Physiotherapy clinics and sports laboratories need to exercise and measure one joint at a time after injury. They need an isokinetic dynamometer system: a machine that moves or resists a limb at a set speed and records torque and angle, with a patient chair, a computer station and storage for the limb attachments. It must serve knee, ankle, elbow and wrist, left and right. One therapist sets it up by hand between patients.

It works indoors all day, in short efforts with rests. The patient must be able to stop it, and no single fault may keep it driving. Clinics choose it from a catalogue and expect a premium product that can be serviced on site.

The maker is a small welding and machining firm that assembles clinical equipment. It can't pay for steel moulds or press tools.

| Target or limit | Value |
|---|---|
| Yearly volume | 300 |
| Limb speed | up to 450 deg/s |
| Torque, short efforts | 400 N m driving, 610 N m resisting |
| Limb movement | at least 270 degrees |
| Joint axis above floor | 900 to 1,200 mm |
| Patient | 160 kg |
| Downward load on a handhold | 800 N |
| Calibration weight at the shin | 30 kg |
| Backrest above horizontal | 80 down to 30 degrees |
| Fixed base on the floor | within 1.4 x 1.7 m |
| Mass, everything | 550 kg |
| Supply | one 230 V, 10 A outlet |
| Safety standard | IEC 60601-1 |
| Computer to house | 420 x 424 x 157 mm |
| Printer to house | 428 x 368 x 195 mm |
| Monitor to carry | 14 inch, 358 mm wide, 11 kg |

# The design

**What a hard push does**

The worst case is 610 N m with the shin pad set close to the joint. I let the pad slide from 311 to 450 mm from the shaft, so the limb force reaches 610 / 0.311 = 1.96 kN. With the shaft at its highest and the lever upright, that force acts about 1,540 mm above the floor. The patient pushes back on the chair with the same force, so chair and head must stand on one stiff base, or they will spread.

**A T on the floor**

The head must reach both sides of the chair, and the chair must move back for long limbs. I give the head 825 mm of travel and the chair 600 mm. On one straight rail, independent travels need 825 + 250 + 600 + 360 = 2,035 mm with the two carriages, which is over the 1.7 m limit. Two rails in a T take 1,250 x 1,490 mm.

A steel slab as stiff as the rails below, about 1.4 million mm⁴ over 320 mm of width, is 38 mm thick and weighs 0.81 m² x 0.038 x 7,850 = 242 kg. With some 335 kg for everything else, it breaks the mass limit. Folded 3 mm pans with box beams inside should weigh about 105 kg.

Each carriage runs on two HGR25 profile rails with four ball blocks. The push puts 1.96 kN x 1.44 m = 2.8 kN m on the head's carriage. Over a block spacing of 160 mm that is 8.8 kN a block, against 36 kN static. Sprung pins lock the carriages every 25 mm, and pedals on each carriage free them.

**Bringing the shaft to the joint**

The seat stays at about 850 mm, and the head rises instead. A 110 x 110 x 5 mm inner column slides 356 mm in a 140 mm outer one, which sets the shaft at 875 to 1,231 mm. At full height the bending moment where it leaves the outer column is 1.96 kN x 0.89 m = 1.75 kN m, or about 26 MPa. A hand screw of 4 mm lead would take 89 turns for the lift. A 550 to 780 N gas spring roughly balances the 55 kg of head and yoke and 8 kg of inner column, 620 N together, and a clamp holds the setting. Two acetal pads and two adjustable bronze gibs take up the tolerance of the tubes.

The head also swivels 105 degrees each way from the chair, and tilts from 10 degrees down to upright. With the shaft upright, the whole 610 N m falls on the swivel lock. At 64 mm radius that is 9.5 kN. A friction clamp there would need some 64 kN of squeeze at a coefficient of 0.15. I use a ring of 72 teeth and a pawl that fills four gaps, in steps of 5 degrees. Both pivots share their spindle parts, bushes, ring and pawl.

**A drive that a limb can push back**

A direct-drive motor needs no gears, but scaled from a 15 kg motor of 6.5 N m, 156 N m would weigh 360 kg. A worm gear is compact, but at 30:1 it tends to lock when the limb drives it. A 30:1 hypoid set runs both ways and sets the motor at right angles to the shaft, which keeps the head short beside the limb.

- Speed: 2,250 rpm / 30 = 75 rpm, or 450 deg/s.
- Continuous torque: 6.5 x 30 x 0.8 = 156 N m.
- At 28 A the motor gives 16.5 N m and would drive only 16.5 x 30 x 0.8 = 396 N m. That is 4 N m short and the 80% is a guess, so the current limit must rise from the model's 28 A to 32 A, for 6.5 / 11 x 32 x 30 x 0.8 = 454 N m, or 403 at 71%. The losses help when it resists, and 32 A could hold 6.5 / 11 x 32 x 30 / 0.8 = 709 N m, so the controller gives way at 610 N m. The 28 A motor plugs must be checked for heat.

The pinion's thrust, estimated at 11 kN, goes into a four-point bearing, which takes it both ways. The output shaft is 42CrMo4 in two tapered roller bearings. Its 32 mm waist carries the strain gauges: 610 N m gives 95 MPa in shear there, enough to measure. The pad's force acts 191 mm outside the waist's inner end and adds 1,960 x 191 / 3,217 = 116 MPa in bending, and together that is about 200 MPa. The 28 mm square at its end takes an attachment in four positions. It sees about 134 MPa in shear and 1,960 x 157 / 3,659 = 84 MPa in bending, together about 250 MPa. This steel yields at about 650 MPa, but the load reverses and both sections end in sharp corners, so their fatigue must be worked out and radii added where it asks for them.

A potentiometer on the shaft's tail reads the angle. The shaft turns less than once, so the gauge lead is a slack coil and needs no slip rings. A 16 mm pin on the crown wheel meets cushioned stops after about 308 degrees, just outside the working travel of 305.

**Levers and chair**

The knee lever is 35 x 35 x 4.8 mm tube with a 25 x 25 x 4 mm slide. The walls are thick because the load reverses at every stroke. Right and left pad slides fit the same lever. Ankle, elbow and wrist levers have the same square hub and hang on a rolling rack.

The chair turns on a 90 x 210 mm slewing bearing and locks every 15 degrees. A crank moves the back 150 mm, and two pins hold its angle. A 1.96 kN push at 255 mm above the hinge puts 5.9 kN on the pins at 85 mm radius, or 25 MPa in each 12 mm pin. One lever draws both pins while a damped gas spring carries the back. The handhold is a 20 mm bar: 800 N at 149 mm bends it to 152 MPa, against 355 MPa at yield.

**Keeping mains and motion away from the patient**

A 2,000 VA isolation transformer feeds everything and draws 2,000 / 230 = 8.7 A, or about 9 A with its losses. It weighs 17.5 kg, so it stands on the cart's lowest shelf, where it steadies the monitor above. The head's stop button and the patient's hand stop each break two channels. One drops the contactor, the other takes away the amplifier's enable. The open contactor lays the motor on a resistor, which slows the limb.

Separate motor and sensor cables run along the floor to the cart and unplug at both ends. Their plugs differ in size, so they can't be swapped.

**Making three hundred a year**

Frames are laser-cut, folded or sawn steel, welded and painted. Guide beds are faced after welding, since welding pulls them out of line. The gear case is sand cast in A356 with 1.5 degrees of draft in its hollow, then machined. The head's covers are vacuum-formed ABS, which needs only simple forms and asks for leaning sides and round corners. Guides, gears, motor, bearings, gas springs, castors and electronic units are bought.

**Assembly and service**

The rails are welded, joined by four M12 screws and fitted with guides. Column and yoke follow. The head is built and wired on the bench, then slides into its yoke. Shims set bearing preload and gear backlash. The rear covers come off in halves with the head in place, and the fan comes off the barrel's end. The chair is built from its post upward. Last come cart, rack, cables and calibration.

**Check against the brief**

| Target | Verdict |
|---|---|
| 300 a year | No moulds or press tools of steel; not costed |
| 450 deg/s | Met at light load; to be tested under torque |
| 400 / 610 N m | 454 / 610 N m worked out at 32 A and an assumed 80% efficiency; both to be tested |
| 270 degrees | Met, 305, once head and chair are set up |
| Axis 900 to 1,200 mm | Met, 875 to 1,231 |
| Patient 160 kg | To be tested on the complete chair |
| Handhold 800 N | Bar at 152 MPa; sockets and welds to be tested |
| 30 kg at the shin | Met for holding it: 132 N m at 450 mm and about 9 for the lever itself take 141 / 30 = 4.7 N m at the motor, against 6.5 continuous; lifting it to be tested |
| Back 80 to 30 degrees | Met, 85 to 25 in five positions |
| Base 1.4 x 1.7 m | Met, 1.25 x 1.49 |
| 550 kg | Estimated at 440 kg; to be weighed |
| 230 V, 10 A | Not shown: about 9 A at the transformer's rated load, but the motor's rated 160 x 11 = 1,760 W is above the 115 x 14 = 1,610 VA of its winding, so the controller needs a power limit; short peaks to be tested |
| Four joints, left and right | A lever for each joint; fit to be tested with users |
| No single fault keeps it driving | Two stop channels; to be tested |
| IEC 60601-1 | To be tested |
| All day, short efforts with rests | Heat in motor and gear case to be worked out for a full day's use, then tested |
| Set up by one therapist | Not shown: the gas spring leaves up to 780 - 620 = 160 N at the head; all hand forces to be measured |
| Computer, printer, monitor | Met: shelves 540 x 510 mm, with 457 mm between uprights and at least 298 mm of height; the printer has 377 mm of depth before the transformer, against 368; 11 kg on the monitor's tray bends its arm to about 11 MPa, against 235 at yield |

Some weak spots stay open. Full torque at full speed would be 3.6 kW, more than the supply sustains, so hard tests are slow ones. The buyer must be asked whether that will do; if not, the drive needs a store of energy for short efforts and a higher voltage, as the motor at full speed takes its 160 V at only 11 A. There is no holding brake, so a raised limb sinks after a stop, and that need is missed. A spring-applied brake on the motor must hold it, with at least 4.7 N m and a hand release. Still to be worked out are a longer barrel, as only 4.5 mm are free between tachometer and fan, a larger 24 V supply, and two more cores to the head, as all ten of the sensor cable are taken. The column's guide is only 128 mm tall, and its stiffness must be measured. With the lever level, the height clamp must hold up to 1.96 kN by friction, and its grip is to be tested. A sure hold is missed: a pawl in slots cut down the inner column must carry that force instead, up and down, so the height will go in steps of 10 mm, which sets the shaft within 5 mm of the joint. Still to be worked out is how to guide and draw this pawl, with 7 mm between the two columns and the knee lever passing 12 mm outside the clamp. With head and seat parked side by side, the knee lever can't make its full swing. It must also be raised before the shaft is dipped, or it meets the yoke. Either could crush a hand, so the controller drives the lever only through a range first swung by hand. The cables on the floor need care: low rubber ramps come in the box, one for the 11 and 9 mm cables side by side, one for the 8 mm mains cord and one for the 6 mm foot switch lead, and cover them wherever people walk. The ramps are bought, and aren't drawn.

The model that follows has neither the brake nor the height pawl. Both must be worked out and made, and they and the controller's limits must be tested, before its release.

design.py (build123d, millimetres) builds the pieces and their assembly, and ends with product, the parts list, where each made piece names the folder of its shop programs. Its other words: bodies: what moves as one, the first standing still; joins: how the copies of a body hold; joints: a tree, each at 0 in the pose drawn; stops: copies that meet at the end of a range; loops: pins that close a linkage; couples: gears, screws, belts and cables; followers: pushed along until they touch; springs: their two ends; order: each copy with the way it comes from, and how far; show: about six seconds of the product at work; along: threaded on before the wire is fixed; beside: lies by the product; carries: the load of its use; yearly: how many are made in a year; spec: the ratings, loads, sizes and flows of such a product; drives: what moves each axis; tools: tool points with their payload; unit: two parts of one bought reducer or screw; harnesses: wires and cables with their ends, holds and runs, cut to length. Part 1 of 6:

FILE: design.py
"""Isokinetic dynamometer: T base with power head and chair, computer cart and attachment rack."""

from contextlib import contextmanager
from functools import cache
from math import asin, cos, degrees, hypot, radians, sin, tan

from build123d import *


# ---------------------------------------------------------------- sizes

# Metric screws: pitch, medium clearance hole (ISO 273), hexagon socket
PITCH = {3: 0.5, 4: 0.7, 5: 0.8, 6: 1, 8: 1.25, 10: 1.5, 12: 1.75}
CLEAR = {3: 3.4, 4: 4.5, 5: 5.5, 6: 6.6, 8: 9, 10: 11, 12: 13.5}
SOCKET = {2.5: 2, 3: 2.5, 4: 3, 5: 4, 6: 5, 8: 6, 10: 8, 12: 10}
SINK = 2.24  # head over shank of ISO 10642
LEAD = 0.5  # lead-in chamfer
PRESS, PLAY = 0.04, 0.06  # on the diameter of a pressed and of a running shaft
UNDERSIZE = 0.03  # of a reamed hole that a ground pin or a drawn cup is pressed into

# Tubes: width, height, wall, and the corner's radius unless it is two walls. SLIDE runs in SLEEVE with 0.4 of play
SLEEVE, SLIDE = (30, 30, 2.3), (25, 25, 2.5)
KNEE_SLEEVE, KNEE_SLIDE = (35, 35, 4.8, 6), (25, 25, 4, 5)  # drawn, with walls for a torque that reverses at each stroke
FRAME, SLIDER = (30, 45, 2.3), (20, 35, 3, 4)
THIN_PLATE, STRAP_PLATE = 3, 4
BOSS_H = 12
KNOB_STUD, PULL_STUD, INDEX_STUD = 20, 10, 35
CIRCLIPS = {20: (19, 1.2, 2.6)}  # DIN 471: groove, thickness, width
CLINCH = {3: (4.2, 6.3, 1.5), 4: (5.4, 7.9, 2)}  # self-clinching nuts: hole, body, height
LUG_THICK = 0.8  # a ring terminal

# Rails
FRONT_HALF, FRONT_LENGTH = 160, 1250
REAR_HALF, REAR_LENGTH, REAR_START = 178, 1150, 180
RAIL_SHEET, END_T = 3, 15
PAN_Z, PAN_TOP, LIP_Z, RAIL_TOP = 10, 78, 118, 140
LIP_IN, TOP_IN, GUIDE_IN, PIN_IN = 32, 46, 70, 16  # from the rail's side to lip, top edge, guide and lock pin
COVER_SCREW_Y = 40
BEAM, BED_T, BED_STOCK, GUIDE_LENGTH, COVER_RIB = (50, 40, 2), 10, 2, 1100, (40, 15, 2)
GUIDE_Z = PAN_Z + RAIL_SHEET + BEAM[1] + BED_T
GUIDE_RAIL, GUIDE_SEAT, GUIDE_BLOCK, GUIDE_H, BLOCK_HOLES, BLOCK_TAP = (23, 22), 13, (84, 48), 40, 35, 8  # HGR25 rail and HGH25CA block
GUIDE_SCREWS = [(x, 0) for x in range(-510, 511, 60)]
BLOCK_IN = 45
FOOT_IN, FOOT_STUD = 22, (6, 36)  # each foot lies under a rail's open slot, where a hexagon key reaches it
FRONT_FEET, REAR_FEET = (1170, 2 * (FRONT_HALF - FOOT_IN)), (1060, 2 * (REAR_HALF - FOOT_IN))
TIE_SPAN, RIB_T, RIB_H = (16, 61), 8, 45
TIE_SCREWS = [(-154, 49), (-50, 30), (50, 30), (154, 49)]
BUFFER_D, BUFFER_H = 20, 15
DETENT_PITCH, DETENT_D, DETENT_T, DETENT_W = 25, 12.5, 6, 26
COLUMN_TRAVEL, CHAIR_RANGE = 825, (-75, 525)
COLUMN_X, CHAIR_Y = COLUMN_TRAVEL / 2, 480
CHAIR_AT = REAR_START + REAR_LENGTH / 2 - CHAIR_Y  # before the middle of its rail

# Carriages
PLATE = 12
SLED_Z = GUIDE_Z + GUIDE_H
SLED_TOP = SLED_Z + PLATE
SKIRT_GAP, SADDLE_T, SADDLE_R = 6, 8, 10
COLUMN_SADDLE, CHAIR_SADDLE = (250, 64, 152), (360, 95, 205)  # length, lower edge, top
FASCIA_T = 3
SKIRT_SCREWS, SADDLE_SHIM, SADDLE_SHIM_T = 40, (64, 22), 1  # pitch of a pair of screws, and the shim behind them
FOOT_SIZE, FOOT_HOLES = 200, 172

# Sprung lock pin, from the face that its housing is pressed against
LOCK_SEAT, LOCK_BORE, LOCK_NOSE, LOCK_TOP = 20, 15, -37, 26
LOCK_FACE, LOCK_SPRING, LOCK_FLOOR, LOCK_LIFT, LOCK_TAP = -43, -12, 18, 9, -7
HAND_SPRING, PEDAL_SPRING = (13.6, 1.2, 7, 42), (14, 1.8, 7, 38)  # outside, wire, active coils, free length: 19 and 67 N as fitted
PEDAL_Z, PEDAL_SHAFT, PEDAL_HUB, PEDAL_HUB_L, PEDAL_T, PEDAL_SWING = 172, 16, 28, 30, 8, 15
FORK_ARM, LUG_X, LUG_T, CROSS_PIN = 28, 30, 8, 5
FORK_REST = (10, 1.5)  # tube and wall
TREAD, TOE_TREAD = (25, -39, 80, 50), (35, -30, 100, 32)  # middle and size; the column's short pedals stay out of the chair's way
COLUMN_HUBS = (0, LUG_X + LUG_T + 0.5 + PEDAL_HUB_L / 2)  # the fork's place on the shaft, and the pedals'
CHAIR_HUBS = (REAR_HALF - PIN_IN, REAR_HALF + SKIRT_GAP + SADDLE_T + 0.5 + PEDAL_HUB_L / 2)

# Column
OUTER, INNER = (140, 140, 8, 12), (110, 110, 5)
COLUMN_Z, COLUMN_TOP, SWIVEL_Z, LIFT = COLUMN_SADDLE[2] + PLATE, 648, 700, 356
DROP = 50  # of the lift lies below this setting, so that the shaft comes down to a slight patient's knee
LIFT_RANGE, INNER_Z = (-DROP, LIFT - DROP), COLUMN_Z + DROP
NECK = INNER[0] - 2  # across column cap and spindle flange, which sink in between the pads
PAD_W, PAD_H, PAD_HOLES = 90, COLUMN_TOP - COLUMN_Z - LIFT, 56
PAD_FACE, PAD_Z, PAD_SCREW_Z, CLAMP_Z = INNER[0] / 2 + PLAY, COLUMN_TOP - PAD_H / 2, COLUMN_TOP - 12, COLUMN_TOP - 32
PAD_T = OUTER[0] / 2 - OUTER[2] - PAD_FACE
GIB_T, GIB_SEAT, GIB_SCREWS = 5, 3, (76, PAD_H - 24)
SET_SCREW_L, DOG = 20, (7, 5)  # ISO 4028 M10
LIFT_STOP_Z, LIFT_STOP_D = 20, 10  # a screw's head, above the inner column's end
CLAMP_STUD, CLAMP_PLATE, SHOE_D, SHOE_T = 25, (40, 40), 40, 6
GAS_BODY, GAS_D, GAS_ROD = 440, 28, 14

# Toothed pivot of swivel and tilt, from the face that its ring is screwed to
RING_TEETH, RING_ROOT, RING_TIP, RING_T, RING_SCREWS = 72, 62, 66, 11.5, 50
SPINDLE_D, SPINDLE_FLANGE, SPINDLE_PILOT, CAP_SCREWS = 60, 10, 6, 20
BUSH_D, BUSH_L, THRUST_D, THRUST_T = 66, 9.5, 82, 5
YOKE_FACE, YOKE_T, YOKE_R, YOKE_W, YOKE_WEB = 4, 40, 100, 160, 20
YOKE_BACK, RECESS_Z = YOKE_FACE + YOKE_T, RING_T + THRUST_T
RING_DOWEL, RING_DOWELS = 10, [(-44, -14), (44, -14)]
END_PLAY, BUSH_PRESS, PIVOT_CAP_T = 0.03, 0.08, 12
CAP_RECESS_D, CAP_RECESS_Z = THRUST_D + 2, RECESS_Z + YOKE_WEB
PIVOT_CAP_Z, SPINDLE_END = CAP_RECESS_Z + THRUST_T + END_PLAY, -SPINDLE_FLANGE - SPINDLE_PILOT
PAWL_W, PAWL_BACK, PAWL_LIFT, PAWL_SCREW_Z, LOCK_STUD = 30, 80, 5, 11, 30
KEEPER_T, KEEPER_SCREWS = 1.5, [(82, -23), (82, 23)]
LIMIT_R, LIMIT_PIN, LIMIT_DEPTH = 52, 8, 6
SWIVEL_RANGE, TILT_RANGE = (-195, 15), (-10, 90)
SWIVEL_KNOB, TILT_KNOB = -110, 180  # directions of the knobs in their plates; the tilt's points away from the lever
YOKE_BOLTS, YOKE_BOLT_RECESS = (-60, -20, 20, 60), 20
RECESS_D = 2 * RING_TIP + 4

# Power head, from the crossing of tilt axis and output shaft
SHAFT_Z, OFFSET, RATIO = 925, 50, 30
OUTPUT_RANGE = (-100, 205)  # past level on both sides, for the left and the right knee
COVER_ROWS = [(0, 115, -152, 158), (108, 110, -146, 153), (122, 103, -144, 151), (165, 100, -141, 148)]  # depth, half width, bottom, top
COVER_WALL, COVER_CORNER, COVER_EDGE, COVER_CROWN, COVER_LEAN = 3, 22, 10, 8, 4
COVER_DEPTH, COVER_SEAM = COVER_ROWS[-1][0], 0.8
WINDOW = (19, -96, 130, 52)
FRONT_SCREWS = [(-76, -56), (76, -56), (-68, 118), (68, 118)]
REAR_SCREW_R, REAR_SCREWS, KEY_HOLE = 74, (45, 90, 135), 9
VENTS, VENT = [(0, z) for z in (104, 116, 128)], (110, 6)
SHAFT_NOTCH, BUTTON_NOTCH, HOLSTER_NOTCH = (46, 23), (24, 25), (12, 44)  # width, and depth from the seam
TILT_Y = 176
YOKE_BOLT_Y, ARM_FOOT = TILT_Y + YOKE_FACE + YOKE_T / 2, SWIVEL_Z + YOKE_BACK - SHAFT_Z

# Gear case, gearing and motor
CASE_X, CASE_Y, CASE_Z = (-64, 62), (-112, 102), (-100, 118)
CASE_WALL, CASE_FRONT_WALL, CASE_DRAFT, CASE_CORNER = 14, 27, 1.5, 20
LID_T = 10
LID_SCREWS = [(y, z) for y in (-94, 0, 93) for z in (-93, 111)] + [(-100, 10), (95, 10)]
LID_DOWEL, LID_DOWELS = 5, [(-100, -50), (95, 70)]
PILOT_DEPTH, SPIGOT_DEPTH = 4, 6
BEARING = (45, 75, 20)  # tapered roller bearing 32009
CUP_SEAT = BEARING[1] - PRESS
CAP_SPIGOT, CAP_PLAY, CAP_FLANGE, CAP_BOLTS, CAP_RELIEF, SHIM_T = 90, 0.1, 120, 52, 68, 0.5
NOSE_BEARING_X, TAIL_BEARING_X, NOSE_CAP_T, TAIL_CAP_T = -42, 48, 10, 8
CROWN_HUB, CROWN_X, CROWN_BACK, CROWN_D = -16, 17, 42, 164
LUG_R, LUG_D = 66, 16
STOP_FOOT, STOP_RIB, STOP_PAD, STOP_SPAN, STOP_POCKET = (48, 36), 12, 15, (-19, -2), 4
STOP_SCREWS, NIPPLE_AT = [(x, z - LUG_R) for x in (-16, 16) for z in (-10, 10)], (60, 70)
POT_D, POT_PILOT, POT_RIM, CLEAT_R, CLEAT_H = 36.5, 33.3, 1.6, 22.5, 3  # servo mount, size 15
OLDHAM_D, OLDHAM_L, OLDHAM_TENON = 16, 5, (4, 1.8)
NOSE_SEAL, TAIL_SEAL, MOTOR_SEAL = (BEARING[0], CAP_RELIEF, 8), (25, 37, 7), (19, 35, 7)  # DIN 3760
TAIL_SEAL_Z, BREATHER_AT = 5, (-34, 60)  # the breather stays above the grease with the shaft level or upright
WAIST, WAIST_D = (-102, -80), 32
SHAFT_END, SHAFT_SHOULDER, SHAFT_TIP, DIAL_T, DIAL_D, DIAL_TICKS = 35, -117, -154, 3, 130, 72
SQUARE, SQUARE_END = 28, SHAFT_SHOULDER - DIAL_T + 0.5
CROWN_KEY, PINION_KEY = (14, 9, 56, 5.5, 3.8), (6, 6, 25, 3.5, 2.8)  # DIN 6885: width, height, length, depth in the shaft and in the hub
CROWN_KEY_X = (CROWN_HUB + TAIL_BEARING_X) / 2
MOTOR_D, MOTOR_L, MOTOR_FLANGE, MOTOR_PILOT, MOTOR_BOLTS, MOTOR_SHAFT = 126, 175, 130, 110, 72.5, 19  # 130 servo flange
MOTOR_FLANGE_T, MOTOR_SPIGOT, PINION_HOLE, TACHO_SCREWS = 12, 3.5, 64, 34
PINION_BEARING, PINION_SPACER = (35, 72, 17), 4  # four-point bearing QJ207, for the pinion's 11 kN of thrust
PINION_COLLAR, PINION_NUT = 44, (52, 9)  # lock nut KMK 7, M35 x 1.5
NEEDLES = (15, 21, 12)  # closed drawn-cup needle bearing BK1512
PINION_SEAT = (MOTOR_SPIGOT + PINION_SPACER, MOTOR_SPIGOT + PINION_SPACER + PINION_BEARING[2])
HUB_SPIGOT, HUB_D, HUB_FLANGE = 50, 124, 160

# Barrel, panel and fittings of the head
BARREL_D, BARREL_WALL, BARREL_END, BULKHEAD_T = 160, 10, 345, 5
BARREL_SCREW_R = (BARREL_D - BARREL_WALL) / 2
BULKHEAD_Y = COVER_DEPTH - COVER_WALL
PILLARS = [(x, z) for x in (-50, 50) for z in (-38, -66)]
FAN, FAN_T, FAN_HOLES, GUARD_T = 92, 25, 82.5, 1.5  # 92 mm fan
MOTOR_SOCKET, SENSOR_SOCKET, STOP_SOCKET, EARTH_STUD = (33, -100), (2, -88), (69, -104), (-28, -97)
BRIDGE_BOARD, BRIDGE_HOLES, BOARD_T, BOARD_PILLAR = (100, 90), (90, 80), 1.6, 8
BUTTON_Y, BUTTON_Z, BUTTON_FEET = -12, 153, 42
HOLSTER_X, HOLSTER_Y, HOLSTER_Z = 152, -20, 66
HOLSTER_SCREWS = [(HOLSTER_Y + y, 90) for y in (-11, 11)]
CABLE_POST, CABLE_POST_L, CLIP_EYE, GAUGE_X = (92, 0), 30, (-9, 2), WAIST[0] + 8

# Attachments, from the hub's face on the shaft
LEVER_HUB, LEVER_HUB_L, LEVER_FLAT, LEVER_BORE = 60, 36, 24, 30
LEVER_L, LEVER_KNOB, SLIDE_L, CUFF_REACH, CUFF_BAR_L = 220, 200, 300, 380, 200
LEG_CUFF, ARM_CUFF, CUFF_WALL, CUFF_OUT = (220, 140, 134), (156, 110, 126), 26, 157
CUFF_PLATE, CUFF_WING, CUFF_FOLD, CUFF_SLOT = (50, 80, 4), 31, 30, (14, 20)  # flat, height, thickness; a wing's length, angle and slot
WEBBING, WEBBING_T, STRAP_LOOP, STRAP_SEAM, STRAP_TAIL = 50, 2, 8.5, 75, 360
WEBBING_SLOT, SECOND_PLY = WEBBING + 2, WEBBING_T + 0.05

# Chair, from the post's axis on the floor
POST, POST_Z, POST_TOP = (150, 150, 5), CHAIR_SADDLE[2] + PLATE, 678
SHROUD, SHROUD_Z, SHROUD_T = (220, 180), 330, 1.5
STEP_AT, STEP_SLOPE = (20, 262), 25
SLEW, SLEW_INNER_R, SLEW_OUTER_R = (90, 210, 31), 56, 93.5
INDEX_R, INDEX_AT, INDEX_HOLES = 132, -70, 24
DECK_Z, DECK_T = POST_TOP + PLATE + SLEW[2], 8
SEAT_HALF, SEAT_FRONT, SEAT_REAR, FRAME_TOP, APRON_T = 238, -230, 235, 746, 4
FRAME_Z = FRAME_TOP - FRAME[1] / 2
FRAME_HALF = SEAT_HALF - APRON_T
SIDE_X = FRAME_HALF - SLEEVE[0] / 2
SOCKET_L, SOCKET_KNOB, SIDE_SOCKET_Y = 70, 40, -175
SIDE_START = SIDE_SOCKET_Y + SLEEVE[0] / 2
SEAT_SCREWS, PLY, VINYL, INSERT_D = (340, 220), 12, 1, 8
SEAT_PAD = ([(-242, -234, 60), (242, -234, 60), (242, 210, 60), (-242, 210, 60)], 114, 50)  # outline, height, width of the rounded edge
SEAT_DISH = [(125, 104, 120), (200, 118)]  # between the raised sides
HANDLE_D, GRIP_L, GRIP_BAR_L = 16, 102, 112
GRAB_X, GRAB_D, GRAB_R, GRAB_ROOT, GRAB_RISE, GRAB_L = 296, 20, 40, 116, 120, 200
STUB, STUB_X, STUB_L = (25, 25, 2.3, 5), 252, 76  # the handle runs through it
DEPTH_TRAVEL, SLIDER_L, GLIDES, GLIDE_D = 150, 380, (165, 368), 12
GLIDE_T = (FRAME[0] - SLIDER[0]) / 2 - FRAME[2] - 0.1
HINGE_Y, HINGE_Z, HINGE_X, RECLINE_R, SECTOR_T = SEAT_REAR + DEPTH_TRAVEL / 2 + FRAME[0] / 2, 860, 199, 85, 8
SECTOR_X = HINGE_X - LOCK_FACE
BACK_LEAN, RECLINE_STEP, RECLINE_HOLES, RECLINE_PIN = 5, 15, 5, 12
SCREW_D, SCREW_LEAD, JOURNAL, NUT_D, NUT_FLANGE, NUT_SCREWS, SCREW_BUSH = 18, 4, 12, 28, 12, 19, 18  # Tr18x4
NUT_PLATE_T, WASHER_T = 8, 2.5
CRANK_Y = HINGE_Y + FRAME[0] / 2 + NUT_PLATE_T + NUT_FLANGE + DEPTH_TRAVEL / 2
COLLAR_Y, COLLAR_L = SEAT_REAR - FRAME[0] - 3.1, 16
SHOULDER_D, SHOULDER_L, PIVOT_D, PIVOT_L = 16, 16, 8, 10.2  # ISO 7379
PIVOT_LUG, EYE_T = HINGE_Z - RECLINE_R - FRAME_TOP, 10
RELEASE_R, RELEASE_HANDLE, RELEASE_PIN = 18, (120, 10), 8.5  # the handle's length and angle
RELEASE_SWING = 2 * degrees(asin(LOCK_LIFT / 2 / RELEASE_R))
PULL_BAR_W, PULL_BAR_OFF, PULL_NUT = 16, 9, 5.2
PULL_TAB = HINGE_X - LOCK_TOP - 0.5 - PULL_NUT
STRUT_Z, STRUT_D, STRUT_BODY, STRUT_ROD = 165, 18, 175, (8, 150)  # the back's gas spring

# Back, from its hinge
BACK_TUBE_Y, BACK_BEAM_Z, RIB_X, RIB_L, SPINE_L, SPINE_KNOB = -20, 55, 110, 370, 400, 375
BACK_FOOT = BACK_BEAM_Z + SLEEVE[0] / 2
BACK_SCREWS = [(x, z) for x in (-RIB_X, RIB_X) for z in (110, 410)]
LUMBAR_PAD = ([(-158, 0, 22), (158, 0, 22), (138, 317, 22), (-138, 317, 22)], 66, 34)
SHOULDER_PAD = ([(-138, 317, 22), (138, 317, 22), (126, 497, 22), (-126, 497, 22)], 54, 30)
BOLSTER = ([(158.5, 0, 26), (240, 0, 26), (241, 170, 300), (215, 320, 300), (176, 496, 22), (126.5, 496, 22)], 96, 21)
BACK_OUTLINE = BOLSTER[0][1:-1]
HEAD_PAD = ([(-130, -80, 48), (130, -80, 48), (136, 80, 34), (-136, 80, 34)], 88, 32)
HEADREST_Z, STEM_L, HEADREST_RANGE, HEADREST_SCREWS = 615, 560, (-40, 110), (-35, 35)
STEM_Z = BACK_FOOT - HEADREST_RANGE[0]
STRAP_X, STRAP_Z, STRAP_LEANS, STRAP_RISE, STRAP_DROP = 188, 370, (16, -22), 152, 320
ANCHOR_T, ANCHOR_W, ANCHOR_H, ANCHOR_HOLE, ANCHOR_TOP = 8, 25, 60, 45, 725
LAP_Y, THIGH_Y, THIGH_DROP, THIGH_TAIL = 100, -90, 400, 270
BELT_SLOT, BELT_END, BELT_CRANK = (23, 29), 38, 6.5  # a belt plate's slot, end and rise from its screw

# Cart, from the middle of its front on the floor
CART_AT, CART_TURN = (-785, 185), 2
SHELF, SHELF_T, SHELF_TOPS = (540, 510, 40), 2, (116, 454, 853)
ARM, ARM_L, UPRIGHT, UPRIGHT_X, UPRIGHT_Y = (35, 30, 2), 490, (35, 80, 2), 246, 335
CART_CASTOR, CART_WHEELBASE = (65, 72), 450  # wheel and height
MAST, MAST_Y, MAST_TOP, MAST_REACH = (40, 40, 2), 468, 1135, 425
SHELF_TIE = (40, 30, 2)
MONITOR_TRAY, MONITOR_TRAY_Y = (260, 296, 14), 122
KEY_TRAY, KEY_TRAY_AT, KEY_SLOPE = (478, 185), (-170, 742), 8
MONITOR_X, COMPUTER_AT, PRINTER_AT = 54, (-8, 42), (2, 148)
COMPUTER, PRINTER, MONITOR_BACK, CASE_SEAM = (420, 424, 153), (428, 222, 195), 218, 3
COMPUTER_PORTS = {"mains": (-160, 110), "outlet": (-110, 110), "keyboard": (-50, 120), "video": (10, 120), "serial": (70, 120), "printer": (90, 50)}
CART_TIES, MONITOR_TIES = {"motor_cable": 240, "sensor_cable": 200, "foot_lead": 160, "controller_cord": -225}, {"video": -15, "monitor_cord": -95}
PRINTER_PORTS = {"mains": (-182, 60), "printer": (162, 130)}
TRANSFORMER, TRANSFORMER_AT, TRANSFORMER_SCREWS = (260, 125, 205), (-10, 440), (220, 80)  # low and at the rear, it steadies the cart
TRANSFORMER_PORTS = {"controller": (-90, 150), "computer": (-25, 150), "printer": (-60, 50), "cord": (20, 40)}
MONITOR_SCREW_R = 58
PORT_SIZES = {"mains": (30, 23), "outlet": (32, 25), "keyboard": (16, 16), "video": (31, 13), "serial": (31, 13), "printer": (53, 13)}  # IEC 60320, DIN, D-sub

# Controller, from the middle of its front's lower edge
BOX, BOX_T, HOOD_T, BOX_FOOT = (506, 400, 228), 2, 1.5, 8
BOX_Y, BOX_FEET = 3, (410, 350)  # on its shelf, to which it is screwed through its feet
BOX_BAR, BOX_BAR_L, HOOD_SCREWS = 12, 360, (60, 340)
LARGE_KNOBS = [(-160, 130), (156, 170), (156, 98)]
SMALL_KNOBS = [(x, z) for x in (-42, 26, 74) for z in (170, 98)]
DARK_KEYS = [(-76, 170), (-76, 98), (-124, 113), (74, 134)]
START_KEY = (-130, 62)
PALE_KEYS = [(-190, 62), (50, 66), (-160, 90), START_KEY]
LAMPS, LAMP_D = [(122, 170), (122, 98)], 5  # power, and drive enabled
FACE_SCREWS, HOOD_LUG = [(-242, 117), (242, 117)], 22
PANEL_BOARD, PANEL_BOARD_AT, PANEL_GAP = (400, 146), (-14, 117), 14
PANEL_HOLES = [(x, y) for x in (-192, -96, 0, 96, 192) for y in (-66, 66)]
SERVO_BOARD, SERVO_HOLES, SERVO_AT = (100, 150), (90, 140), (25, 135)
AMPLIFIER_AT, SUPPLY_AT, CONTACTOR_AT, RESISTOR_AT, FUSE_AT = (165, 150), (-150, 280), (45, 275), (-30, 275), (-40, 72)
AMPLIFIER_HOLES, SUPPLY_HOLES, CONTACTOR_HOLES, RESISTOR_HOLES, FUSE_HOLES = (70, 196), (116, 0), (64, 0), (0, 84), (0, 72)
FUSE_HOLDER = (18, 60, 36)
INLET_AT, BOX_FAN_AT, BOX_EARTHS = (-180, 110), (-75, 140), [(-228, 170), (200, 195)]
INLET, INLET_SCREWS = (40, 62), 52
BOND_ON_WALL, BOND_ON_HOOD = (10, 195), (10, 290)  # the studs of the hood's earth lead
BOX_MOTOR_AT, BOX_SENSOR_AT, BOX_PEDAL_AT, SERIAL_AT = (220, 150), (172, 150), (130, 150), (90, 150)
FOOT_SWITCH_AT = (615, -290)

# Rack, from the middle of its tray on the floor; the pegs from the middle of the panel's upper edge
RACK_AT, RACK_TURN = (1225, -8), -36
TRAY, TRAY_TUBE, RACK_CASTOR, RACK_TRACK = (840, 470), (40, 40, 2), (75, 100), 750
TRAY_TOP = RACK_CASTOR[1] + BOSS_H + TRAY_TUBE[1]
FLOOR_Z, MAT_T = 116, 3
PANEL, PANEL_T, PANEL_TOP, PANEL_LEAN, PANEL_RIBS = (840, 622), 2, (20, 1012), 8, (-145, -345, -480)
LEG, LEG_KNEE, LEG_SPLAY = (40, 100, 2), 615, 26
LEG_X = (TRAY[0] - LEG[0]) / 2
KNEE_Z = PANEL_TOP[1] - LEG_KNEE * cos(radians(PANEL_LEAN)) - (PANEL_T + LEG[1] / 2) * sin(radians(PANEL_LEAN))
SHIN_L = (KNEE_Z - TRAY_TOP) / cos(radians(LEG_SPLAY))
PEG_COLLAR, PEG_SPIGOT, REST_PIN, REST_PIN_L = 12, 10, 12, 72
PEGS = {"knee": (340, -62), "wrist": (165, -68), "elbow": (-22, -243), "ankle": (-385, -425)}
TEE_AT, SUPPORT_AT, LEFT_CUFF_AT = (-278, -64), (-165, -220), (100, -330)  # the left cuff hangs behind the panel
SPARE_POSTS, SPARE_Y, ROUND_PAD_X, BOW_X = (-365, -262, -205), -60, 350, -150
WRIST_TUBE, ELBOW_TUBE, LEVER_BAR_L = (130, 105), (320, 290), 216  # length, and the knob's place
LOOP_PATH, LOOP_R, LOOP_GRIP, COLLAR = [(0, 0), (-110, 0), (-110, -175), (-10, -175)], 27, 80, (30, 40)
BOW_PATH, BOW_D, BOW_R, BOW_WALL = [(-20, 0), (30, 0), (270, 78), (440, -8)], 22, 60, 2
SUPPORT_PAD = ([(-100, -52, 42), (100, -52, 42), (100, 52, 42), (-100, 52, 42)], 64, 32)
SUPPORT_L, SUPPORT_TILT, SUPPORT_RISE, SUPPORT_SCREWS = 640, 20, 42, (130, 0)
EYE_R, EYE_RISE, EYE_TANG = 20, 22, 25  # the pad's pivot, above the stem's end
TEE_L, TEE_SLEEVE_L, TEE_KNOB, TEE_LAND = 350, 380, 356, 5
FOOTPLATE, FOOTPLATE_T, FOOTPLATE_AT, FOOTPLATE_TILT = (200, 300), 8, (0, -56, 50), -18  # from its peg
HEEL_Y, HEEL_R, FOOT_STRAPS, FOOT_STRAP = -82, 42, (-170, -250), (110, 45)
SIDE_EAR, HEEL_EAR, EAR_HALF = (95, -99), 14, 21  # the sockets stand so far out that the shaft's knob stays outside the heel cup
FOOT_SOCKETS, FOOT_SOCKET = [(-SIDE_EAR[0], SIDE_EAR[1], "-y"), (0, HEEL_EAR, "+x"), (*SIDE_EAR, "-y")], (45, 25)
ROUND_PAD, BRACE_L, BRACE_RISE, BRACE_KNOBS = 160, 540, 52, (200, 500)

# ---------------------------------------------------------------- sketches and features

CUT = Mode.SUBTRACT
BASE = (Align.CENTER, Align.CENTER, Align.MIN)
PLANES = {"x": Plane.YZ, "y": Plane.XZ, "z": Plane.XY}
WAYS = {"x": Vector(1, 0, 0), "y": Vector(0, 1, 0), "z": Vector(0, 0, 1)}


def both(size, middle=0):
    return middle - size / 2, middle + size / 2


def polar(r, angle, middle=(0, 0)):
    return middle[0] + r * cos(radians(angle)), middle[1] + r * sin(radians(angle))


def circle_of(r, count, start=0, middle=(0, 0)):
    return [polar(r, start + 360 * k / count, middle) for k in range(count)]


def corners(w, h, middle=(0, 0)):
    return sorted({(x, y) for x in both(w, middle[0]) for y in both(h, middle[1])})


def mirrored(half):
    """A whole outline from its right half."""
    return [*half, *((-p[0], *p[1:]) for p in reversed(half))]


def outline(*points):
    """A polygon; a third number rounds that corner."""
    with BuildSketch() as sketch:
        turning = sum(a[0] * b[1] - a[1] * b[0] for a, b in zip(points, points[1:] + points[:1]))
        Polygon(*[p[:2] for p in (points if turning > 0 else points[::-1])], align=None)
        for x, y, r in (p for p in points if len(p) > 2 and p[2]):
            fillet(sketch.vertices().sort_by_distance((x, y, 0))[0], r)
    return sketch.sketch


def rects(w, h, r=0, spots=((0, 0),)):
    with BuildSketch() as sketch:
        with Locations(*spots):
            if 2 * r >= min(w, h):
                SlotOverall(max(w, h), min(w, h), rotation=0 if w > h else 90)
            elif r:
                RectangleRounded(w, h, r)
            else:
                Rectangle(w, h)
    return sketch.sketch


def discs(d, spots=((0, 0),)):
    with BuildSketch() as sketch:
        with Locations(*spots):
            Circle(d / 2)
    return sketch.sketch


def hexagon(across):
    with BuildSketch() as sketch:
        RegularPolygon(across / 2, 6, major_radius=False)
    return sketch.sketch


def shifted(a, b, c, by):
    """The corner b of the path a, b, c, moved to the left, and the sense in which the path turns there."""
    a, b, c = (Vector(*p[:2]) for p in (a, b, c))
    into = (b - a if b != a else c - b).normalized()
    out = (c - b).normalized() if c != b else into
    moved = b + Vector(-into.Y - out.Y, into.X + out.X) * (by / (1 + into.dot(out)))
    sense = into.cross(out).Z
    return moved.X, moved.Y, (sense > 1e-9) - (sense < -1e-9)


def folded(path, t, r=None):
    """The section of a bent sheet about its middle line; the inner radius is r, or a corner's third number."""
    sides = []
    for side in (1, -1):
        spots = [shifted(a, b, c, side * t / 2) for a, b, c in zip([path[0], *path], path, [*path[1:], path[-1]])]
        sides.append([(x, y, sense and (*p[2:], r or t)[0] + t * (sense != side)) for p, (x, y, sense) in zip(path, spots)])
    return outline(*sides[0], *reversed(sides[1]))


def prism(sketch, axis, span, mode=Mode.ADD):
    """Extrudes a sketch along an axis. Its own axes are (y, z), (x, z) or (x, y)."""
    low, high = sorted(span)
    extrude(Pos(WAYS[axis] * low) * PLANES[axis].location * sketch, high - low, dir=WAYS[axis], mode=mode)


def block(x, y, z, r=0, mode=Mode.ADD):
    prism(rects(abs(x[1] - x[0]), abs(y[1] - y[0]), r, [(sum(x) / 2, sum(y) / 2)]), "z", z, mode)


def rod(d, axis, span, spots=((0, 0),)):
    prism(discs(d, spots), axis, span)


def holes(d, axis, span, spots=((0, 0),)):
    prism(discs(d, spots), axis, span, CUT)


def sunk_holes(screw, top, spots):
    """Countersunk clearance holes, down from the face at z = top."""
    with Locations(*[(x, y, top) for x, y in spots]):
        CounterSinkHole(CLEAR[screw] / 2, SINK * screw / 2, counter_sink_angle=90)


def turned(*points, mode=Mode.ADD):
    """Revolves (diameter, z) corners about z; a third number chamfers that corner."""
    spots, profile = [Vector(p[0] / 2, p[1]) for p in points], []
    for k, p in enumerate(points):
        near = (spots[k - 1], spots[(k + 1) % len(spots)])
        profile += [spots[k] + (n - spots[k]).normalized() * p[2] for n in near] if len(p) > 2 else [spots[k]]
    revolve(Plane.XZ * outline(*[(p.X, p.Y) for p in profile]), Axis.Z, mode=mode)


def sleeve(d, bore, length):
    turned((bore, 0, LEAD), (d, 0, LEAD), (d, length, LEAD), (bore, length, LEAD))


def tube(section, length, mitres=(0, 0)):
    """A box tube up from z = 0; a mitre lifts its +y side."""
    w, h, wall, r = (*section, 2 * section[2])[:4]
    span = (-h, length + h)
    prism(rects(w, h, r), "z", span)
    prism(rects(w - 2 * wall, h - 2 * wall, r - wall), "z", span, CUT)
    low, high = (h * tan(radians(m)) for m in mitres)
    prism(outline((-h, -low), (h, low), (h, length + high), (-h, length - high)), "x", (-w, w), Mode.INTERSECT)


def inset(points, by, rounder=0):
    """An outline drawn in on all sides."""
    trios = zip([points[-1], *points], points, [*points[1:], points[0]])
    return outline(*[(*shifted(a, b, c, by)[:2], b[2] - by + rounder) for a, b, c in trios])


def pad_sections(pad, under=0):
    """Sections of an upholstered pad, or of the surface that lies so far under its skin."""
    points, height, edge = pad
    sections = []
    for angle in map(radians, (0, 10, 20, 31, 43, 56, 70, 84)):
        out, up = height * cos(angle), edge * sin(angle)
        sink, by = under / hypot(out, up), edge * (0.92 * (1 - cos(angle)) + 0.08 * sin(angle))
        sections.append(Pos(0, 0, height * sin(angle) - sink * up) * inset(points, by + sink * out, by * max(1 - min(p[2] for p in points) / edge, 0)))
    return sections


def pad_body(name, under=0):
    loft(pad_sections(PADS[name], under))
    if name == "seat":
        prism(Pos(0, -under) * outline(*mirrored(SEAT_DISH)), "y", both(4 * SEAT_HALF), CUT)


@cache
def pad_foam(name, board=0):
    with BuildPart() as foam:
        pad_body(name, VINYL)
        if board:
            split(bisect_by=Plane.XY.offset(board))
    return foam.part


def pad_cover(name):
    # Its face and boxing are cut flat and sewn; here they are one skin that is drawn over the pad
    with BuildPart() as cover:
        pad_body(name)
        add(pad_foam(name), mode=CUT)
    return cover.part


def pad_backing(name, screws):
    # The cover's hem, turned under the board and stapled, and the cloth that closes the underside are drawn as one
    with BuildPart() as cloth:
        prism(inset(PADS[name][0], 0), "z", (-VINYL, 0))
        holes(INSERT_D, "z", (-VINYL, 0), screws)
    return cloth.part


def pad_board(name, inserts):
    with BuildPart() as board:
        prism(inset(PADS[name][0], VINYL + 0.4), "z", (0, PLY))
        holes(INSERT_D, "z", (0, PLY), inserts)
    return board.part


PADS = {"seat": SEAT_PAD, "lumbar": LUMBAR_PAD, "shoulder": SHOULDER_PAD, "head": HEAD_PAD, "support": SUPPORT_PAD, "bolster": BOLSTER,
        "back": (mirrored(BACK_OUTLINE),)}


# ---------------------------------------------------------------- standard parts


@cache
def make_cap_screw(d, length):
    head = {3: 5.5, 4: 7, 5: 8.5, 6: 10, 8: 13, 10: 16, 12: 18}[d]
    with BuildPart() as screw:
        turned((0, -length), (d, -length, d / 10), (d, 0), (head, 0), (head, d, d / 10), (0, d))
        prism(hexagon(SOCKET[d]), "z", (0.45 * d, d), CUT)
    return screw.part


@cache
def make_button_screw(d, length):
    head, high = {3: 5.7, 4: 7.6, 5: 9.5, 6: 10.5, 8: 14}[d], 0.55 * d
    with BuildPart() as screw:
        turned((0, -length), (d, -length, d / 10), (d, 0), (head, 0), (head, 0.15 * high), (0.85 * head, 0.55 * high), (d, high), (0, high))
        prism(hexagon(SOCKET[max(k for k in SOCKET if k < d)]), "z", (0.35 * high, high), CUT)
    return screw.part


@cache
def make_sunk_screw(d, length):
    with BuildPart() as screw:
        turned((0, -length), (d, -length, d / 10), (d, (1 - SINK) * d / 2), (SINK * d, 0), (0, 0))
        prism(hexagon(SOCKET[max(k for k in SOCKET if k < d)]), "z", (-0.4 * d, 0), CUT)
    return screw.part


@cache
def make_dowel(d, length):
    with BuildPart() as pin:
        turned((0, 0), (d, 0, d / 10), (d, length, d / 10), (0, length))
    return pin.part


def make_spring_pin():
    with BuildPart() as pin:
        turned((3, -PEDAL_HUB / 2), (CROSS_PIN, -PEDAL_HUB / 2, LEAD), (CROSS_PIN, PEDAL_HUB / 2, LEAD), (3, PEDAL_HUB / 2))
    return pin.part


def hex_nut(d, across, height):
    with BuildPart() as nut:
        prism(hexagon(across), "z", (0, height))
        holes(d, "z", (0, height))
    return nut.part


def make_nut():
    return hex_nut(8, 13, 6.8)


def make_gib_nut():
    return hex_nut(10, 16, 5)


def make_pull_bar_nut():
    return hex_nut(6, 10, PULL_NUT)


def make_pull_bar_screw():
    with BuildPart() as screw:
        turned((0, -40), (6, -40, LEAD), (6, 0), (0, 0))
        prism(hexagon(10), "z", (0, 4))
    return screw.part


def make_gib_screw():
    with BuildPart() as screw:
        turned((0, 0), (DOG[0], 0, 0.3), DOG, (10, DOG[1], 1), (10, SET_SCREW_L, 1), (0, SET_SCREW_L))
        prism(hexagon(5), "z", (SET_SCREW_L - 6, SET_SCREW_L), CUT)
    return screw.part


def make_bond_nut():
    return hex_nut(4, 7, 3.2)


def make_bond_stud():
    with BuildPart() as stud:
        turned((0, 0), (4, 0), (4, 12, LEAD), (0, 12))
    return stud.part


def clinch_nut(d):
    hole, body, height = CLINCH[d]
    with BuildPart() as nut:
        turned((d, -0.9), (hole, -0.9), (hole, 0), (body, 0), (body, height), (d, height))
    return nut.part


def make_clinch_nut_m3():
    return clinch_nut(3)


def make_clinch_nut_m4():
    return clinch_nut(4)


def circlip(d):
    groove, t, width = CIRCLIPS[d]
    eyes = corners(6, 0, (0, groove / 2 + 2))
    with BuildPart() as clip:
        rod(groove + 2 * width, "z", (0, t))
        rod(4, "z", (0, t), eyes)
        holes(groove, "z", (0, t))
        holes(2, "z", (0, t), eyes)
        block(both(2.4), (0, groove), (0, t), mode=CUT)
    return clip.part


def make_housing_circlip():
    return circlip(LOCK_SEAT)


def make_pinion_nut():
    bore, (d, h) = PINION_BEARING[0], PINION_NUT
    with BuildPart() as nut:
        turned((bore, 0), (PINION_COLLAR, 0), (d, 2), (d, h, LEAD), (bore, h))
        for turn in (0, 90):
            prism(Rot(0, 0, turn) * rects(4, 5, 0, corners(d, 0)), "z", (0, h), CUT)
    return nut.part


def make_thrust_washer():
    with BuildPart() as washer:
        turned((13, 0), (24, 0), (24, WASHER_T), (13, WASHER_T))
    return washer.part


def parallel_key(size):
    w, h, length = size[:3]
    with BuildPart() as key:
        prism(rects(w, length, w / 2), "y", both(h))
    return key.part


def key_height(size, d):
    """From a shaft's axis to the middle of its key."""
    return d / 2 - size[3] + size[1] / 2


def make_crown_key():
    return parallel_key(CROWN_KEY)


def make_pinion_key():
    return parallel_key(PINION_KEY)


def pillar(thread, across, length, stud):
    with BuildPart() as spacer:
        prism(hexagon(across), "z", (0, length))
        rod(thread, "z", (-stud, 0))
        holes(thread, "z", (length - 2 * thread, length))
    return spacer.part


def make_bulkhead_pillar():
    return pillar(5, 10, BULKHEAD_Y - BULKHEAD_T + CASE_Y[0], 10)


def make_cable_post():
    return pillar(5, 10, CABLE_POST_L, 10)


def make_board_pillar():
    return pillar(3, 5.5, BOARD_PILLAR, 6)


def standoff(length):
    with BuildPart() as post:
        turned((3, 0), (4.2, 0), (4.2, length), (3, length))
    return post.part


def make_panel_standoff():
    return standoff(PANEL_GAP)


def make_floor_standoff():
    return standoff(BOX_T + BOARD_PILLAR)


def make_wood_insert():
    with BuildPart() as insert:
        turned((6, 1), (INSERT_D, 1, LEAD), (INSERT_D, PLY), (19, PLY), (19, PLY + 1.2), (6, PLY + 1.2))
    return insert.part


def lobed_knob(d, neck, neck_h, height, thread, stud):
    with BuildPart() as knob:
        turned((0, 0), (neck, 0), (neck, neck_h), (d, neck_h + 5), (d, height, 3), (0, height))
        holes(0.36 * d, "z", (neck_h, height), circle_of(0.58 * d, 5))
        turned((0, -stud), (thread, -stud, 0.8), (thread, 0), (0, 0))
    return knob.part


def make_star_knob():
    return lobed_knob(52, 18, 12, 32, 8, KNOB_STUD)


def make_lock_knob():
    return lobed_knob(40, 16, 6, 24, 8, LOCK_STUD)


def make_shaft_knob():
    return lobed_knob(56, 44, 5, 22, 10, KNOB_STUD)


def make_pull_knob():
    with BuildPart() as knob:
        turned((0, -PULL_STUD), (6, -PULL_STUD, LEAD), (6, 0), (14, 0), (14, 12), (28, 22), (28, 32, 4), (0, 32))
    return knob.part


def make_index_handle():
    with BuildPart() as handle:
        turned((0, -INDEX_STUD), (6, -INDEX_STUD, LEAD), (6, 0), (18, 0), (18, 14, 2), (0, 14))
        prism(outline((0, 1), (42, 14, 4), (38, 28, 4), (0, 13)), "y", both(14))
    return handle.part


def make_clamp_lever():
    with BuildPart() as lever:
        turned((0, -CLAMP_STUD), (12, -CLAMP_STUD, 1), (12, 0), (26, 0), (26, 18, 3), (0, 18))
        prism(outline((0, 4), (0, 17), (-88, 22, 4), (-88, 10, 4)), "x", both(18))
    return lever.part


def make_levelling_foot():
    low, top = FOOT_STUD
    with BuildPart() as foot:
        turned((0, 0), (40, 0), (40, 5), (12, low), (12, top, 1), (0, top))
        prism(hexagon(6), "z", (top - 8, top), CUT)
    return foot.part


def make_rubber_foot():
    with BuildPart() as foot:
        turned((CLEAR[4], -BOX_FOOT), (16.8, -BOX_FOOT), (20, 0), (CLEAR[4], 0))
    return foot.part


def make_buffer():
    with BuildPart() as buffer:
        turned((0, -10), (6, -10), (6, 0), (BUFFER_D, 0), (BUFFER_D, BUFFER_H, 1), (0, BUFFER_H))
    return buffer.part


def castor_fork(wheel, height):
    axle = (0.3 * wheel, wheel / 2)
    with BuildPart() as fork:
        rod(wheel + 10, "x", both(52), [axle])
        block((-30, 30), (-wheel, wheel), (-10, 0.55 * wheel), mode=CUT)
        holes(wheel + 4, "x", both(52), [axle])
        block(both(20), (0.8 * wheel + 2, 0.8 * wheel + 16), both(4, 0.65 * wheel), 1)  # brake pedal
        rod(wheel - 10, "x", both(14), [axle])
        block(both(14), (-12, 0.4 * wheel), (wheel / 2, wheel + 3))
        turned((0, wheel + 1), (30, wheel + 1), (30, height, 2), (12, height), (12, height + BOSS_H - 0.6, 0.6), (0, height + BOSS_H - 0.6))
        holes(10, "x", both(14), [axle])
    return fork.part


def castor_wheels(wheel):
    axle = [(0.3 * wheel, wheel / 2)]
    with BuildPart() as wheels:
        for side in (-1, 1):
            rod(wheel, "x", (8 * side, 27 * side), axle)
        fillet(wheels.edges().filter_by(GeomType.CIRCLE), 3)
        for side in (-1, 1):
            holes(0.7 * wheel, "x", (24 * side, 27 * side), axle)
        rod(9.9, "x", both(52), axle)
    return wheels.part


def make_cart_castor():
    return castor_fork(*CART_CASTOR)


def make_cart_wheel():
    return castor_wheels(CART_CASTOR[0])


def make_rack_castor():
    return castor_fork(*RACK_CASTOR)


def make_rack_wheel():
    return castor_wheels(RACK_CASTOR[0])


def make_tie_mount():
    with BuildPart() as mount:
        block(both(19), both(19), (0, 1.5), 2)
        block(both(8), both(10), (1.5, 5))
        block(both(8), both(5), (1.5, 3.5), mode=CUT)
    return mount.part


def make_cable_clip():
    with BuildPart() as clip:
        block(both(9), (CLIP_EYE[0], 5), (0, 2))
        rod(4, "x", both(9), [CLIP_EYE])
        holes(2, "x", both(9), [CLIP_EYE])
        holes(CLEAR[5], "z", (0, 2))
    return clip.part


def make_knob_boss():
    with BuildPart() as boss:
        sleeve(18, 8, BOSS_H)
    return boss.part


def make_stud_boss():
    with BuildPart() as boss:
        sleeve(25, 12, BOSS_H)
    return boss.part


# ---------------------------------------------------------------- rails and carriages


def rail_pan(half, length, feet):
    y, z = half - RAIL_SHEET / 2, PAN_Z + RAIL_SHEET / 2
    with BuildPart() as pan:
        prism(folded([(-y, PAN_TOP), (-y, z), (y, z), (y, PAN_TOP)], RAIL_SHEET), "x", both(length - 2 * END_T))
        holes(CLEAR[12], "z", (0, PAN_TOP), corners(*feet))
    return pan.part


def rail_cover(half, length):
    lip, edge, z = half - LIP_IN, half - TOP_IN, RAIL_TOP - RAIL_SHEET / 2
    with BuildPart() as cover:
        prism(folded([(-lip, LIP_Z), (-edge, z), (edge, z), (lip, LIP_Z)], RAIL_SHEET), "x", both(length))
        holes(CLEAR[6], "z", (LIP_Z, RAIL_TOP), corners(length - END_T, 2 * COVER_SCREW_Y))
    return cover.part


def rail_end(half, bolts=()):
    top = RAIL_TOP - RAIL_SHEET
    with BuildPart() as end:
        prism(outline(*mirrored([(half, PAN_Z, 6), (half, PAN_TOP + 4, 10), (half - LIP_IN - 2, LIP_Z - 2), (half - TOP_IN - 3, top)])), "x", both(END_T))
        holes(6, "z", (top - 14, top), corners(0, 2 * COVER_SCREW_Y))
        if bolts:
            holes(CLEAR[12], "x", both(END_T), bolts)
    return end.part


def make_front_pan():
    return rail_pan(FRONT_HALF, FRONT_LENGTH, FRONT_FEET)


def make_rear_pan():
    return rail_pan(REAR_HALF, REAR_LENGTH, REAR_FEET)


def make_front_rail_cover():
    return rail_cover(FRONT_HALF, FRONT_LENGTH)


def make_rear_rail_cover():
    return rail_cover(REAR_HALF, REAR_LENGTH)


def make_front_rail_end():
    return rail_end(FRONT_HALF)


def make_rear_rail_end():
    return rail_end(REAR_HALF)


def make_joint_plate():
    return rail_end(REAR_HALF, TIE_SCREWS)


def make_tie_bar():
    with BuildPart() as bar:
        block(both(2 * REAR_HALF - 10), (FRONT_HALF, REAR_START), TIE_SPAN)
        holes(12, "y", (FRONT_HALF, REAR_START), TIE_SCREWS)
    return bar.part


def make_tie_rib():
    """With the cross rib in line, it leads the T joint's moment from the tie bar into both beams."""
    beam, wall = FRONT_HALF - GUIDE_IN + BEAM[0] / 2, FRONT_HALF - RAIL_SHEET
    with BuildPart() as rib:
        prism(outline((beam, 0), (wall, 0, 6), (wall, RIB_H), (beam, RIB_H)), "x", both(RIB_T))
    return rib.part


def make_cross_rib():
    with BuildPart() as rib:
        block(both(RIB_T), both(2 * (FRONT_HALF - GUIDE_IN) - BEAM[0]), (0, RIB_H))
    return rib.part


def make_beam():
    return plain_tube(BEAM, GUIDE_LENGTH)


def make_guide_bed():
    with BuildPart() as bed:
        block(both(GUIDE_LENGTH), both(BEAM[0]), (-BED_T, 0))
        holes(6, "z", (-BED_T, 0), GUIDE_SCREWS)
    return bed.part


def make_cover_rib():
    return plain_tube(COVER_RIB, GUIDE_LENGTH)


def make_detent_strip():
    """Its holes are slots across the rail, so that the pin finds them wherever the weld draws the strip."""
    with BuildPart() as strip:
        block((-DETENT_PITCH, COLUMN_TRAVEL + DETENT_PITCH), both(DETENT_W), (-DETENT_T, 0))
        prism(rects(DETENT_D, DETENT_D + 1.5, DETENT_D / 2, [(x, 0) for x in range(0, COLUMN_TRAVEL + 1, DETENT_PITCH)]), "z", (-DETENT_T, 0), CUT)
    return strip.part


# From a rail's end plate to its buffer
STOP_BARS = {name: (rail - size[0]) / 2 - END_T - BUFFER_H - abs(at) for name, rail, size, at in (
    ("Column stop", FRONT_LENGTH, COLUMN_SADDLE, COLUMN_X),
    ("Front chair stop", REAR_LENGTH, CHAIR_SADDLE, CHAIR_AT - CHAIR_RANGE[0]),
    ("Rear chair stop", REAR_LENGTH, CHAIR_SADDLE, CHAIR_AT - CHAIR_RANGE[1]))}


def stop_bar(name):
    with BuildPart() as bar:
        rod(BUFFER_D, "z", (-STOP_BARS[name], 0))
        holes(6, "z", (-15, 0))
    return bar.part


def make_column_stop():
    return stop_bar("Column stop")


def make_front_chair_stop():
    return stop_bar("Front chair stop")


def make_rear_chair_stop():
    return stop_bar("Rear chair stop")


def guide_section(play=0):
    x, top = GUIDE_RAIL[0] / 2 + play, GUIDE_RAIL[1] + play
    return outline(*mirrored([(x, 0), (x, 7), (x - 3, 10), (x - 3, 14 - play), (x, 17 - play), (x, top - 2), (x - 2, top)]))


def make_guide_rail():
    with BuildPart() as rail:
        prism(guide_section(), "x", both(GUIDE_LENGTH))
        holes(7, "z", (0, GUIDE_SEAT), GUIDE_SCREWS)
        holes(11, "z", (GUIDE_SEAT, GUIDE_RAIL[1]), GUIDE_SCREWS)
    return rail.part


def make_guide_block():
    with BuildPart() as slider:
        block(both(GUIDE_BLOCK[0]), both(GUIDE_BLOCK[1]), (5.5, GUIDE_H))
        prism(guide_section(PLAY / 2), "x", both(GUIDE_BLOCK[0]), CUT)
        holes(6, "z", (GUIDE_H - BLOCK_TAP, GUIDE_H), corners(BLOCK_HOLES, BLOCK_HOLES))
    return slider.part


def block_spots(half, length):
    return corners(length - 2 * BLOCK_IN, 2 * (half - GUIDE_IN))

def block_screws(half, length):
    return [spot for middle in block_spots(half, length) for spot in corners(BLOCK_HOLES, BLOCK_HOLES, middle)]


def skirt_spots(length):
    return corners(length - 2 * BLOCK_IN, 0, (0, SLED_Z + PLATE / 2))


def skirt_screws(length):
    return [spot for middle in skirt_spots(length) for spot in corners(SKIRT_SCREWS, 0, middle)]


def make_saddle_shim():
    """The saddle drops over its sled with room on each side. Shims, picked by thickness and pushed up from below, fill it before the screws are drawn tight."""
    w, h = SADDLE_SHIM
    with BuildPart() as shim:
        block(both(w), (PLATE / 2 - h, PLATE / 2), (-SADDLE_SHIM_T, 0), 2)
        prism(rects(CLEAR[6], PLATE + CLEAR[6], CLEAR[6] / 2, corners(SKIRT_SCREWS, 0, (0, PLATE / 2))), "z", (-SADDLE_SHIM_T, 0), CUT)
    return shim.part


def sled(half, length):
    edge = half + SKIRT_GAP - SADDLE_SHIM_T
    with BuildPart() as plate:
        block(both(length), (-edge, edge), (SLED_Z, SLED_TOP), 2)
        holes(CLEAR[6], "z", (SLED_Z, SLED_TOP), block_screws(half, length))
        holes(LOCK_SEAT, "z", (SLED_Z, SLED_TOP), [(0, half - PIN_IN)])
        block(both(length - 90), both(2 * (half - GUIDE_IN) - 80), (SLED_Z, SLED_TOP), 20, CUT)
        for side in (-1, 1):
            holes(6, "y", (side * edge, side * (edge - 14)), skirt_screws(length))
    return plate.part


def saddle(half, size, shaft=False):
    length, low, top = size
    y, z = half + SKIRT_GAP + SADDLE_T / 2, top - SADDLE_T / 2
    with BuildPart() as bridge:
        prism(folded([(-y, low), (-y, z), (y, z), (y, low)], SADDLE_T, SADDLE_R), "x", both(length))
        holes(CLEAR[6], "y", both(4 * half), skirt_screws(length))
        holes(8, "z", (low, top), corners(FOOT_HOLES, FOOT_HOLES))
        holes(11, "z", (low, top), [(0, half - PIN_IN)])
        if shaft:
            holes(PEDAL_SHAFT + 0.5, "y", both(4 * half), [(FORK_ARM, PEDAL_Z)])
        else:
            holes(30, "z", (low, top))  # room for the gas spring's nut
    return bridge.part


def make_column_sled():
    return sled(FRONT_HALF, COLUMN_SADDLE[0])


def make_chair_sled():
    return sled(REAR_HALF, CHAIR_SADDLE[0])


def make_column_saddle():
    return saddle(FRONT_HALF, COLUMN_SADDLE)


def make_chair_saddle():
    return saddle(REAR_HALF, CHAIR_SADDLE, shaft=True)


def make_fascia():
    _, low, top = CHAIR_SADDLE
    outer, inner = REAR_HALF + SKIRT_GAP + SADDLE_T, REAR_HALF - LIP_IN + 6
    with BuildPart() as fascia:
        prism(outline(*mirrored([(inner, RAIL_TOP + 14, 4), (inner, low, 2), (outer, low, 2), (outer, top, SADDLE_R + SADDLE_T)])), "x", (0, FASCIA_T))
    return fascia.part


def make_lock_housing():
    seat, nose, (groove, t, _) = LOCK_SEAT + PRESS, LOCK_SEAT - PLAY, CIRCLIPS[LOCK_SEAT]
    edge = -PLATE - t - 0.1
    with BuildPart() as housing:
        turned((LOCK_BORE, LOCK_NOSE, LEAD), (nose, LOCK_NOSE, LEAD), (nose, edge), (groove, edge), (groove, -PLATE), (seat, -PLATE), (seat, 0), (24, 0),
               (24, LOCK_TOP, 1), (CLEAR[6], LOCK_TOP), (CLEAR[6], LOCK_FLOOR), (LOCK_BORE, LOCK_FLOOR))
    return housing.part


def make_lock_pin():
    tip, top, body = LOCK_FACE - 7, LOCK_FLOOR - LOCK_LIFT, LOCK_BORE - PLAY
    with BuildPart() as pin:
        turned((0, tip), (10, tip), (12.2, tip + 3), (12.2, LOCK_FACE), (body, LOCK_FACE, 0.3), (body, LOCK_SPRING, 0.3), (10, LOCK_SPRING), (10, top, 0.3), (0, top))
        holes(6, "z", (LOCK_TAP, top))
    return pin.part


def pin_spring(size):
    d, wire = size[:2]
    with BuildPart() as spring:
        rod(d, "z", (0, LOCK_FLOOR - LOCK_SPRING))
        holes(d - 2 * wire, "z", (0, LOCK_FLOOR - LOCK_SPRING))
    return spring.part


def make_lock_spring():
    return pin_spring(HAND_SPRING)


def make_carriage_spring():
    """Only a deliberate step frees a carriage: 43 N on a chair pedal start the pin, and 86 N draw it."""
    return pin_spring(PEDAL_SPRING)


def pedal_shaft(hubs):
    fork, pedal = hubs
    with BuildPart() as shaft:
        rod(PEDAL_SHAFT, "z", both(2 * pedal + PEDAL_HUB_L))
        holes(CROSS_PIN, "x", both(PEDAL_SHAFT), [(0, z) for z in (-pedal, fork, pedal)])
    return shaft.part


def make_column_pedal_shaft():
    return pedal_shaft(COLUMN_HUBS)


def make_chair_pedal_shaft():
    return pedal_shaft(CHAIR_HUBS)


def make_pedal_hub():
    with BuildPart() as hub:
        sleeve(PEDAL_HUB, PEDAL_SHAFT, PEDAL_HUB_L)
        holes(CROSS_PIN, "x", both(PEDAL_HUB), [(0, PEDAL_HUB_L / 2)])
    return hub.part


def pedal_plate(size):
    (left, right), (far, near) = both(size[2], size[0]), both(size[3], size[1])
    with BuildPart() as pedal:
        prism(outline((left, near), (left, far, 6), (right, far, 6), (right, near, 6)), "z", both(PEDAL_T))
    return pedal.part


def make_pedal():
    return pedal_plate(TREAD)


def make_toe_pedal():
    return pedal_plate(TOE_TREAD)


def tread(size):
    with BuildPart() as mat:
        prism(rects(size[2] - 4, size[3] - 4, 5), "z", (0, MAT_T))
    return mat.part


def make_tread():
    return tread(TREAD)


def make_toe_tread():
    return tread(TOE_TREAD)


def make_lifting_fork():
    with BuildPart() as fork:
        block(both(22), (PEDAL_HUB / 2, FORK_ARM + 11), both(PEDAL_T))
        prism(rects(7, 30, 3.5, [(0, FORK_ARM + 9)]), "z", both(PEDAL_T), CUT)
    return fork.part


def make_fork_rest():
    span = (0, PEDAL_Z - PEDAL_T / 2 - SLED_TOP - LOCK_TOP)
    with BuildPart() as rest:
        rod(FORK_REST[0], "z", span)
        holes(FORK_REST[0] - 2 * FORK_REST[1], "z", span)
    return rest.part


def make_pedal_lug():
    foot = COLUMN_SADDLE[2] - PEDAL_Z
    with BuildPart() as lug:
        prism(outline((-16, foot, 10), (50, foot), (50, foot + 8), (12, 16, 12), (-16, 16, 12)), "x", both(LUG_T))
        holes(PEDAL_SHAFT + 0.5, "x", both(LUG_T))
    return lug.part


# ---------------------------------------------------------------- column and yoke


def make_post_foot():
    with BuildPart() as foot:
        block(both(FOOT_SIZE), both(FOOT_SIZE), (0, PLATE), 12)
        holes(CLEAR[8], "z", (0, PLATE), [(0, 0), *corners(FOOT_HOLES, FOOT_HOLES)])
    return foot.part
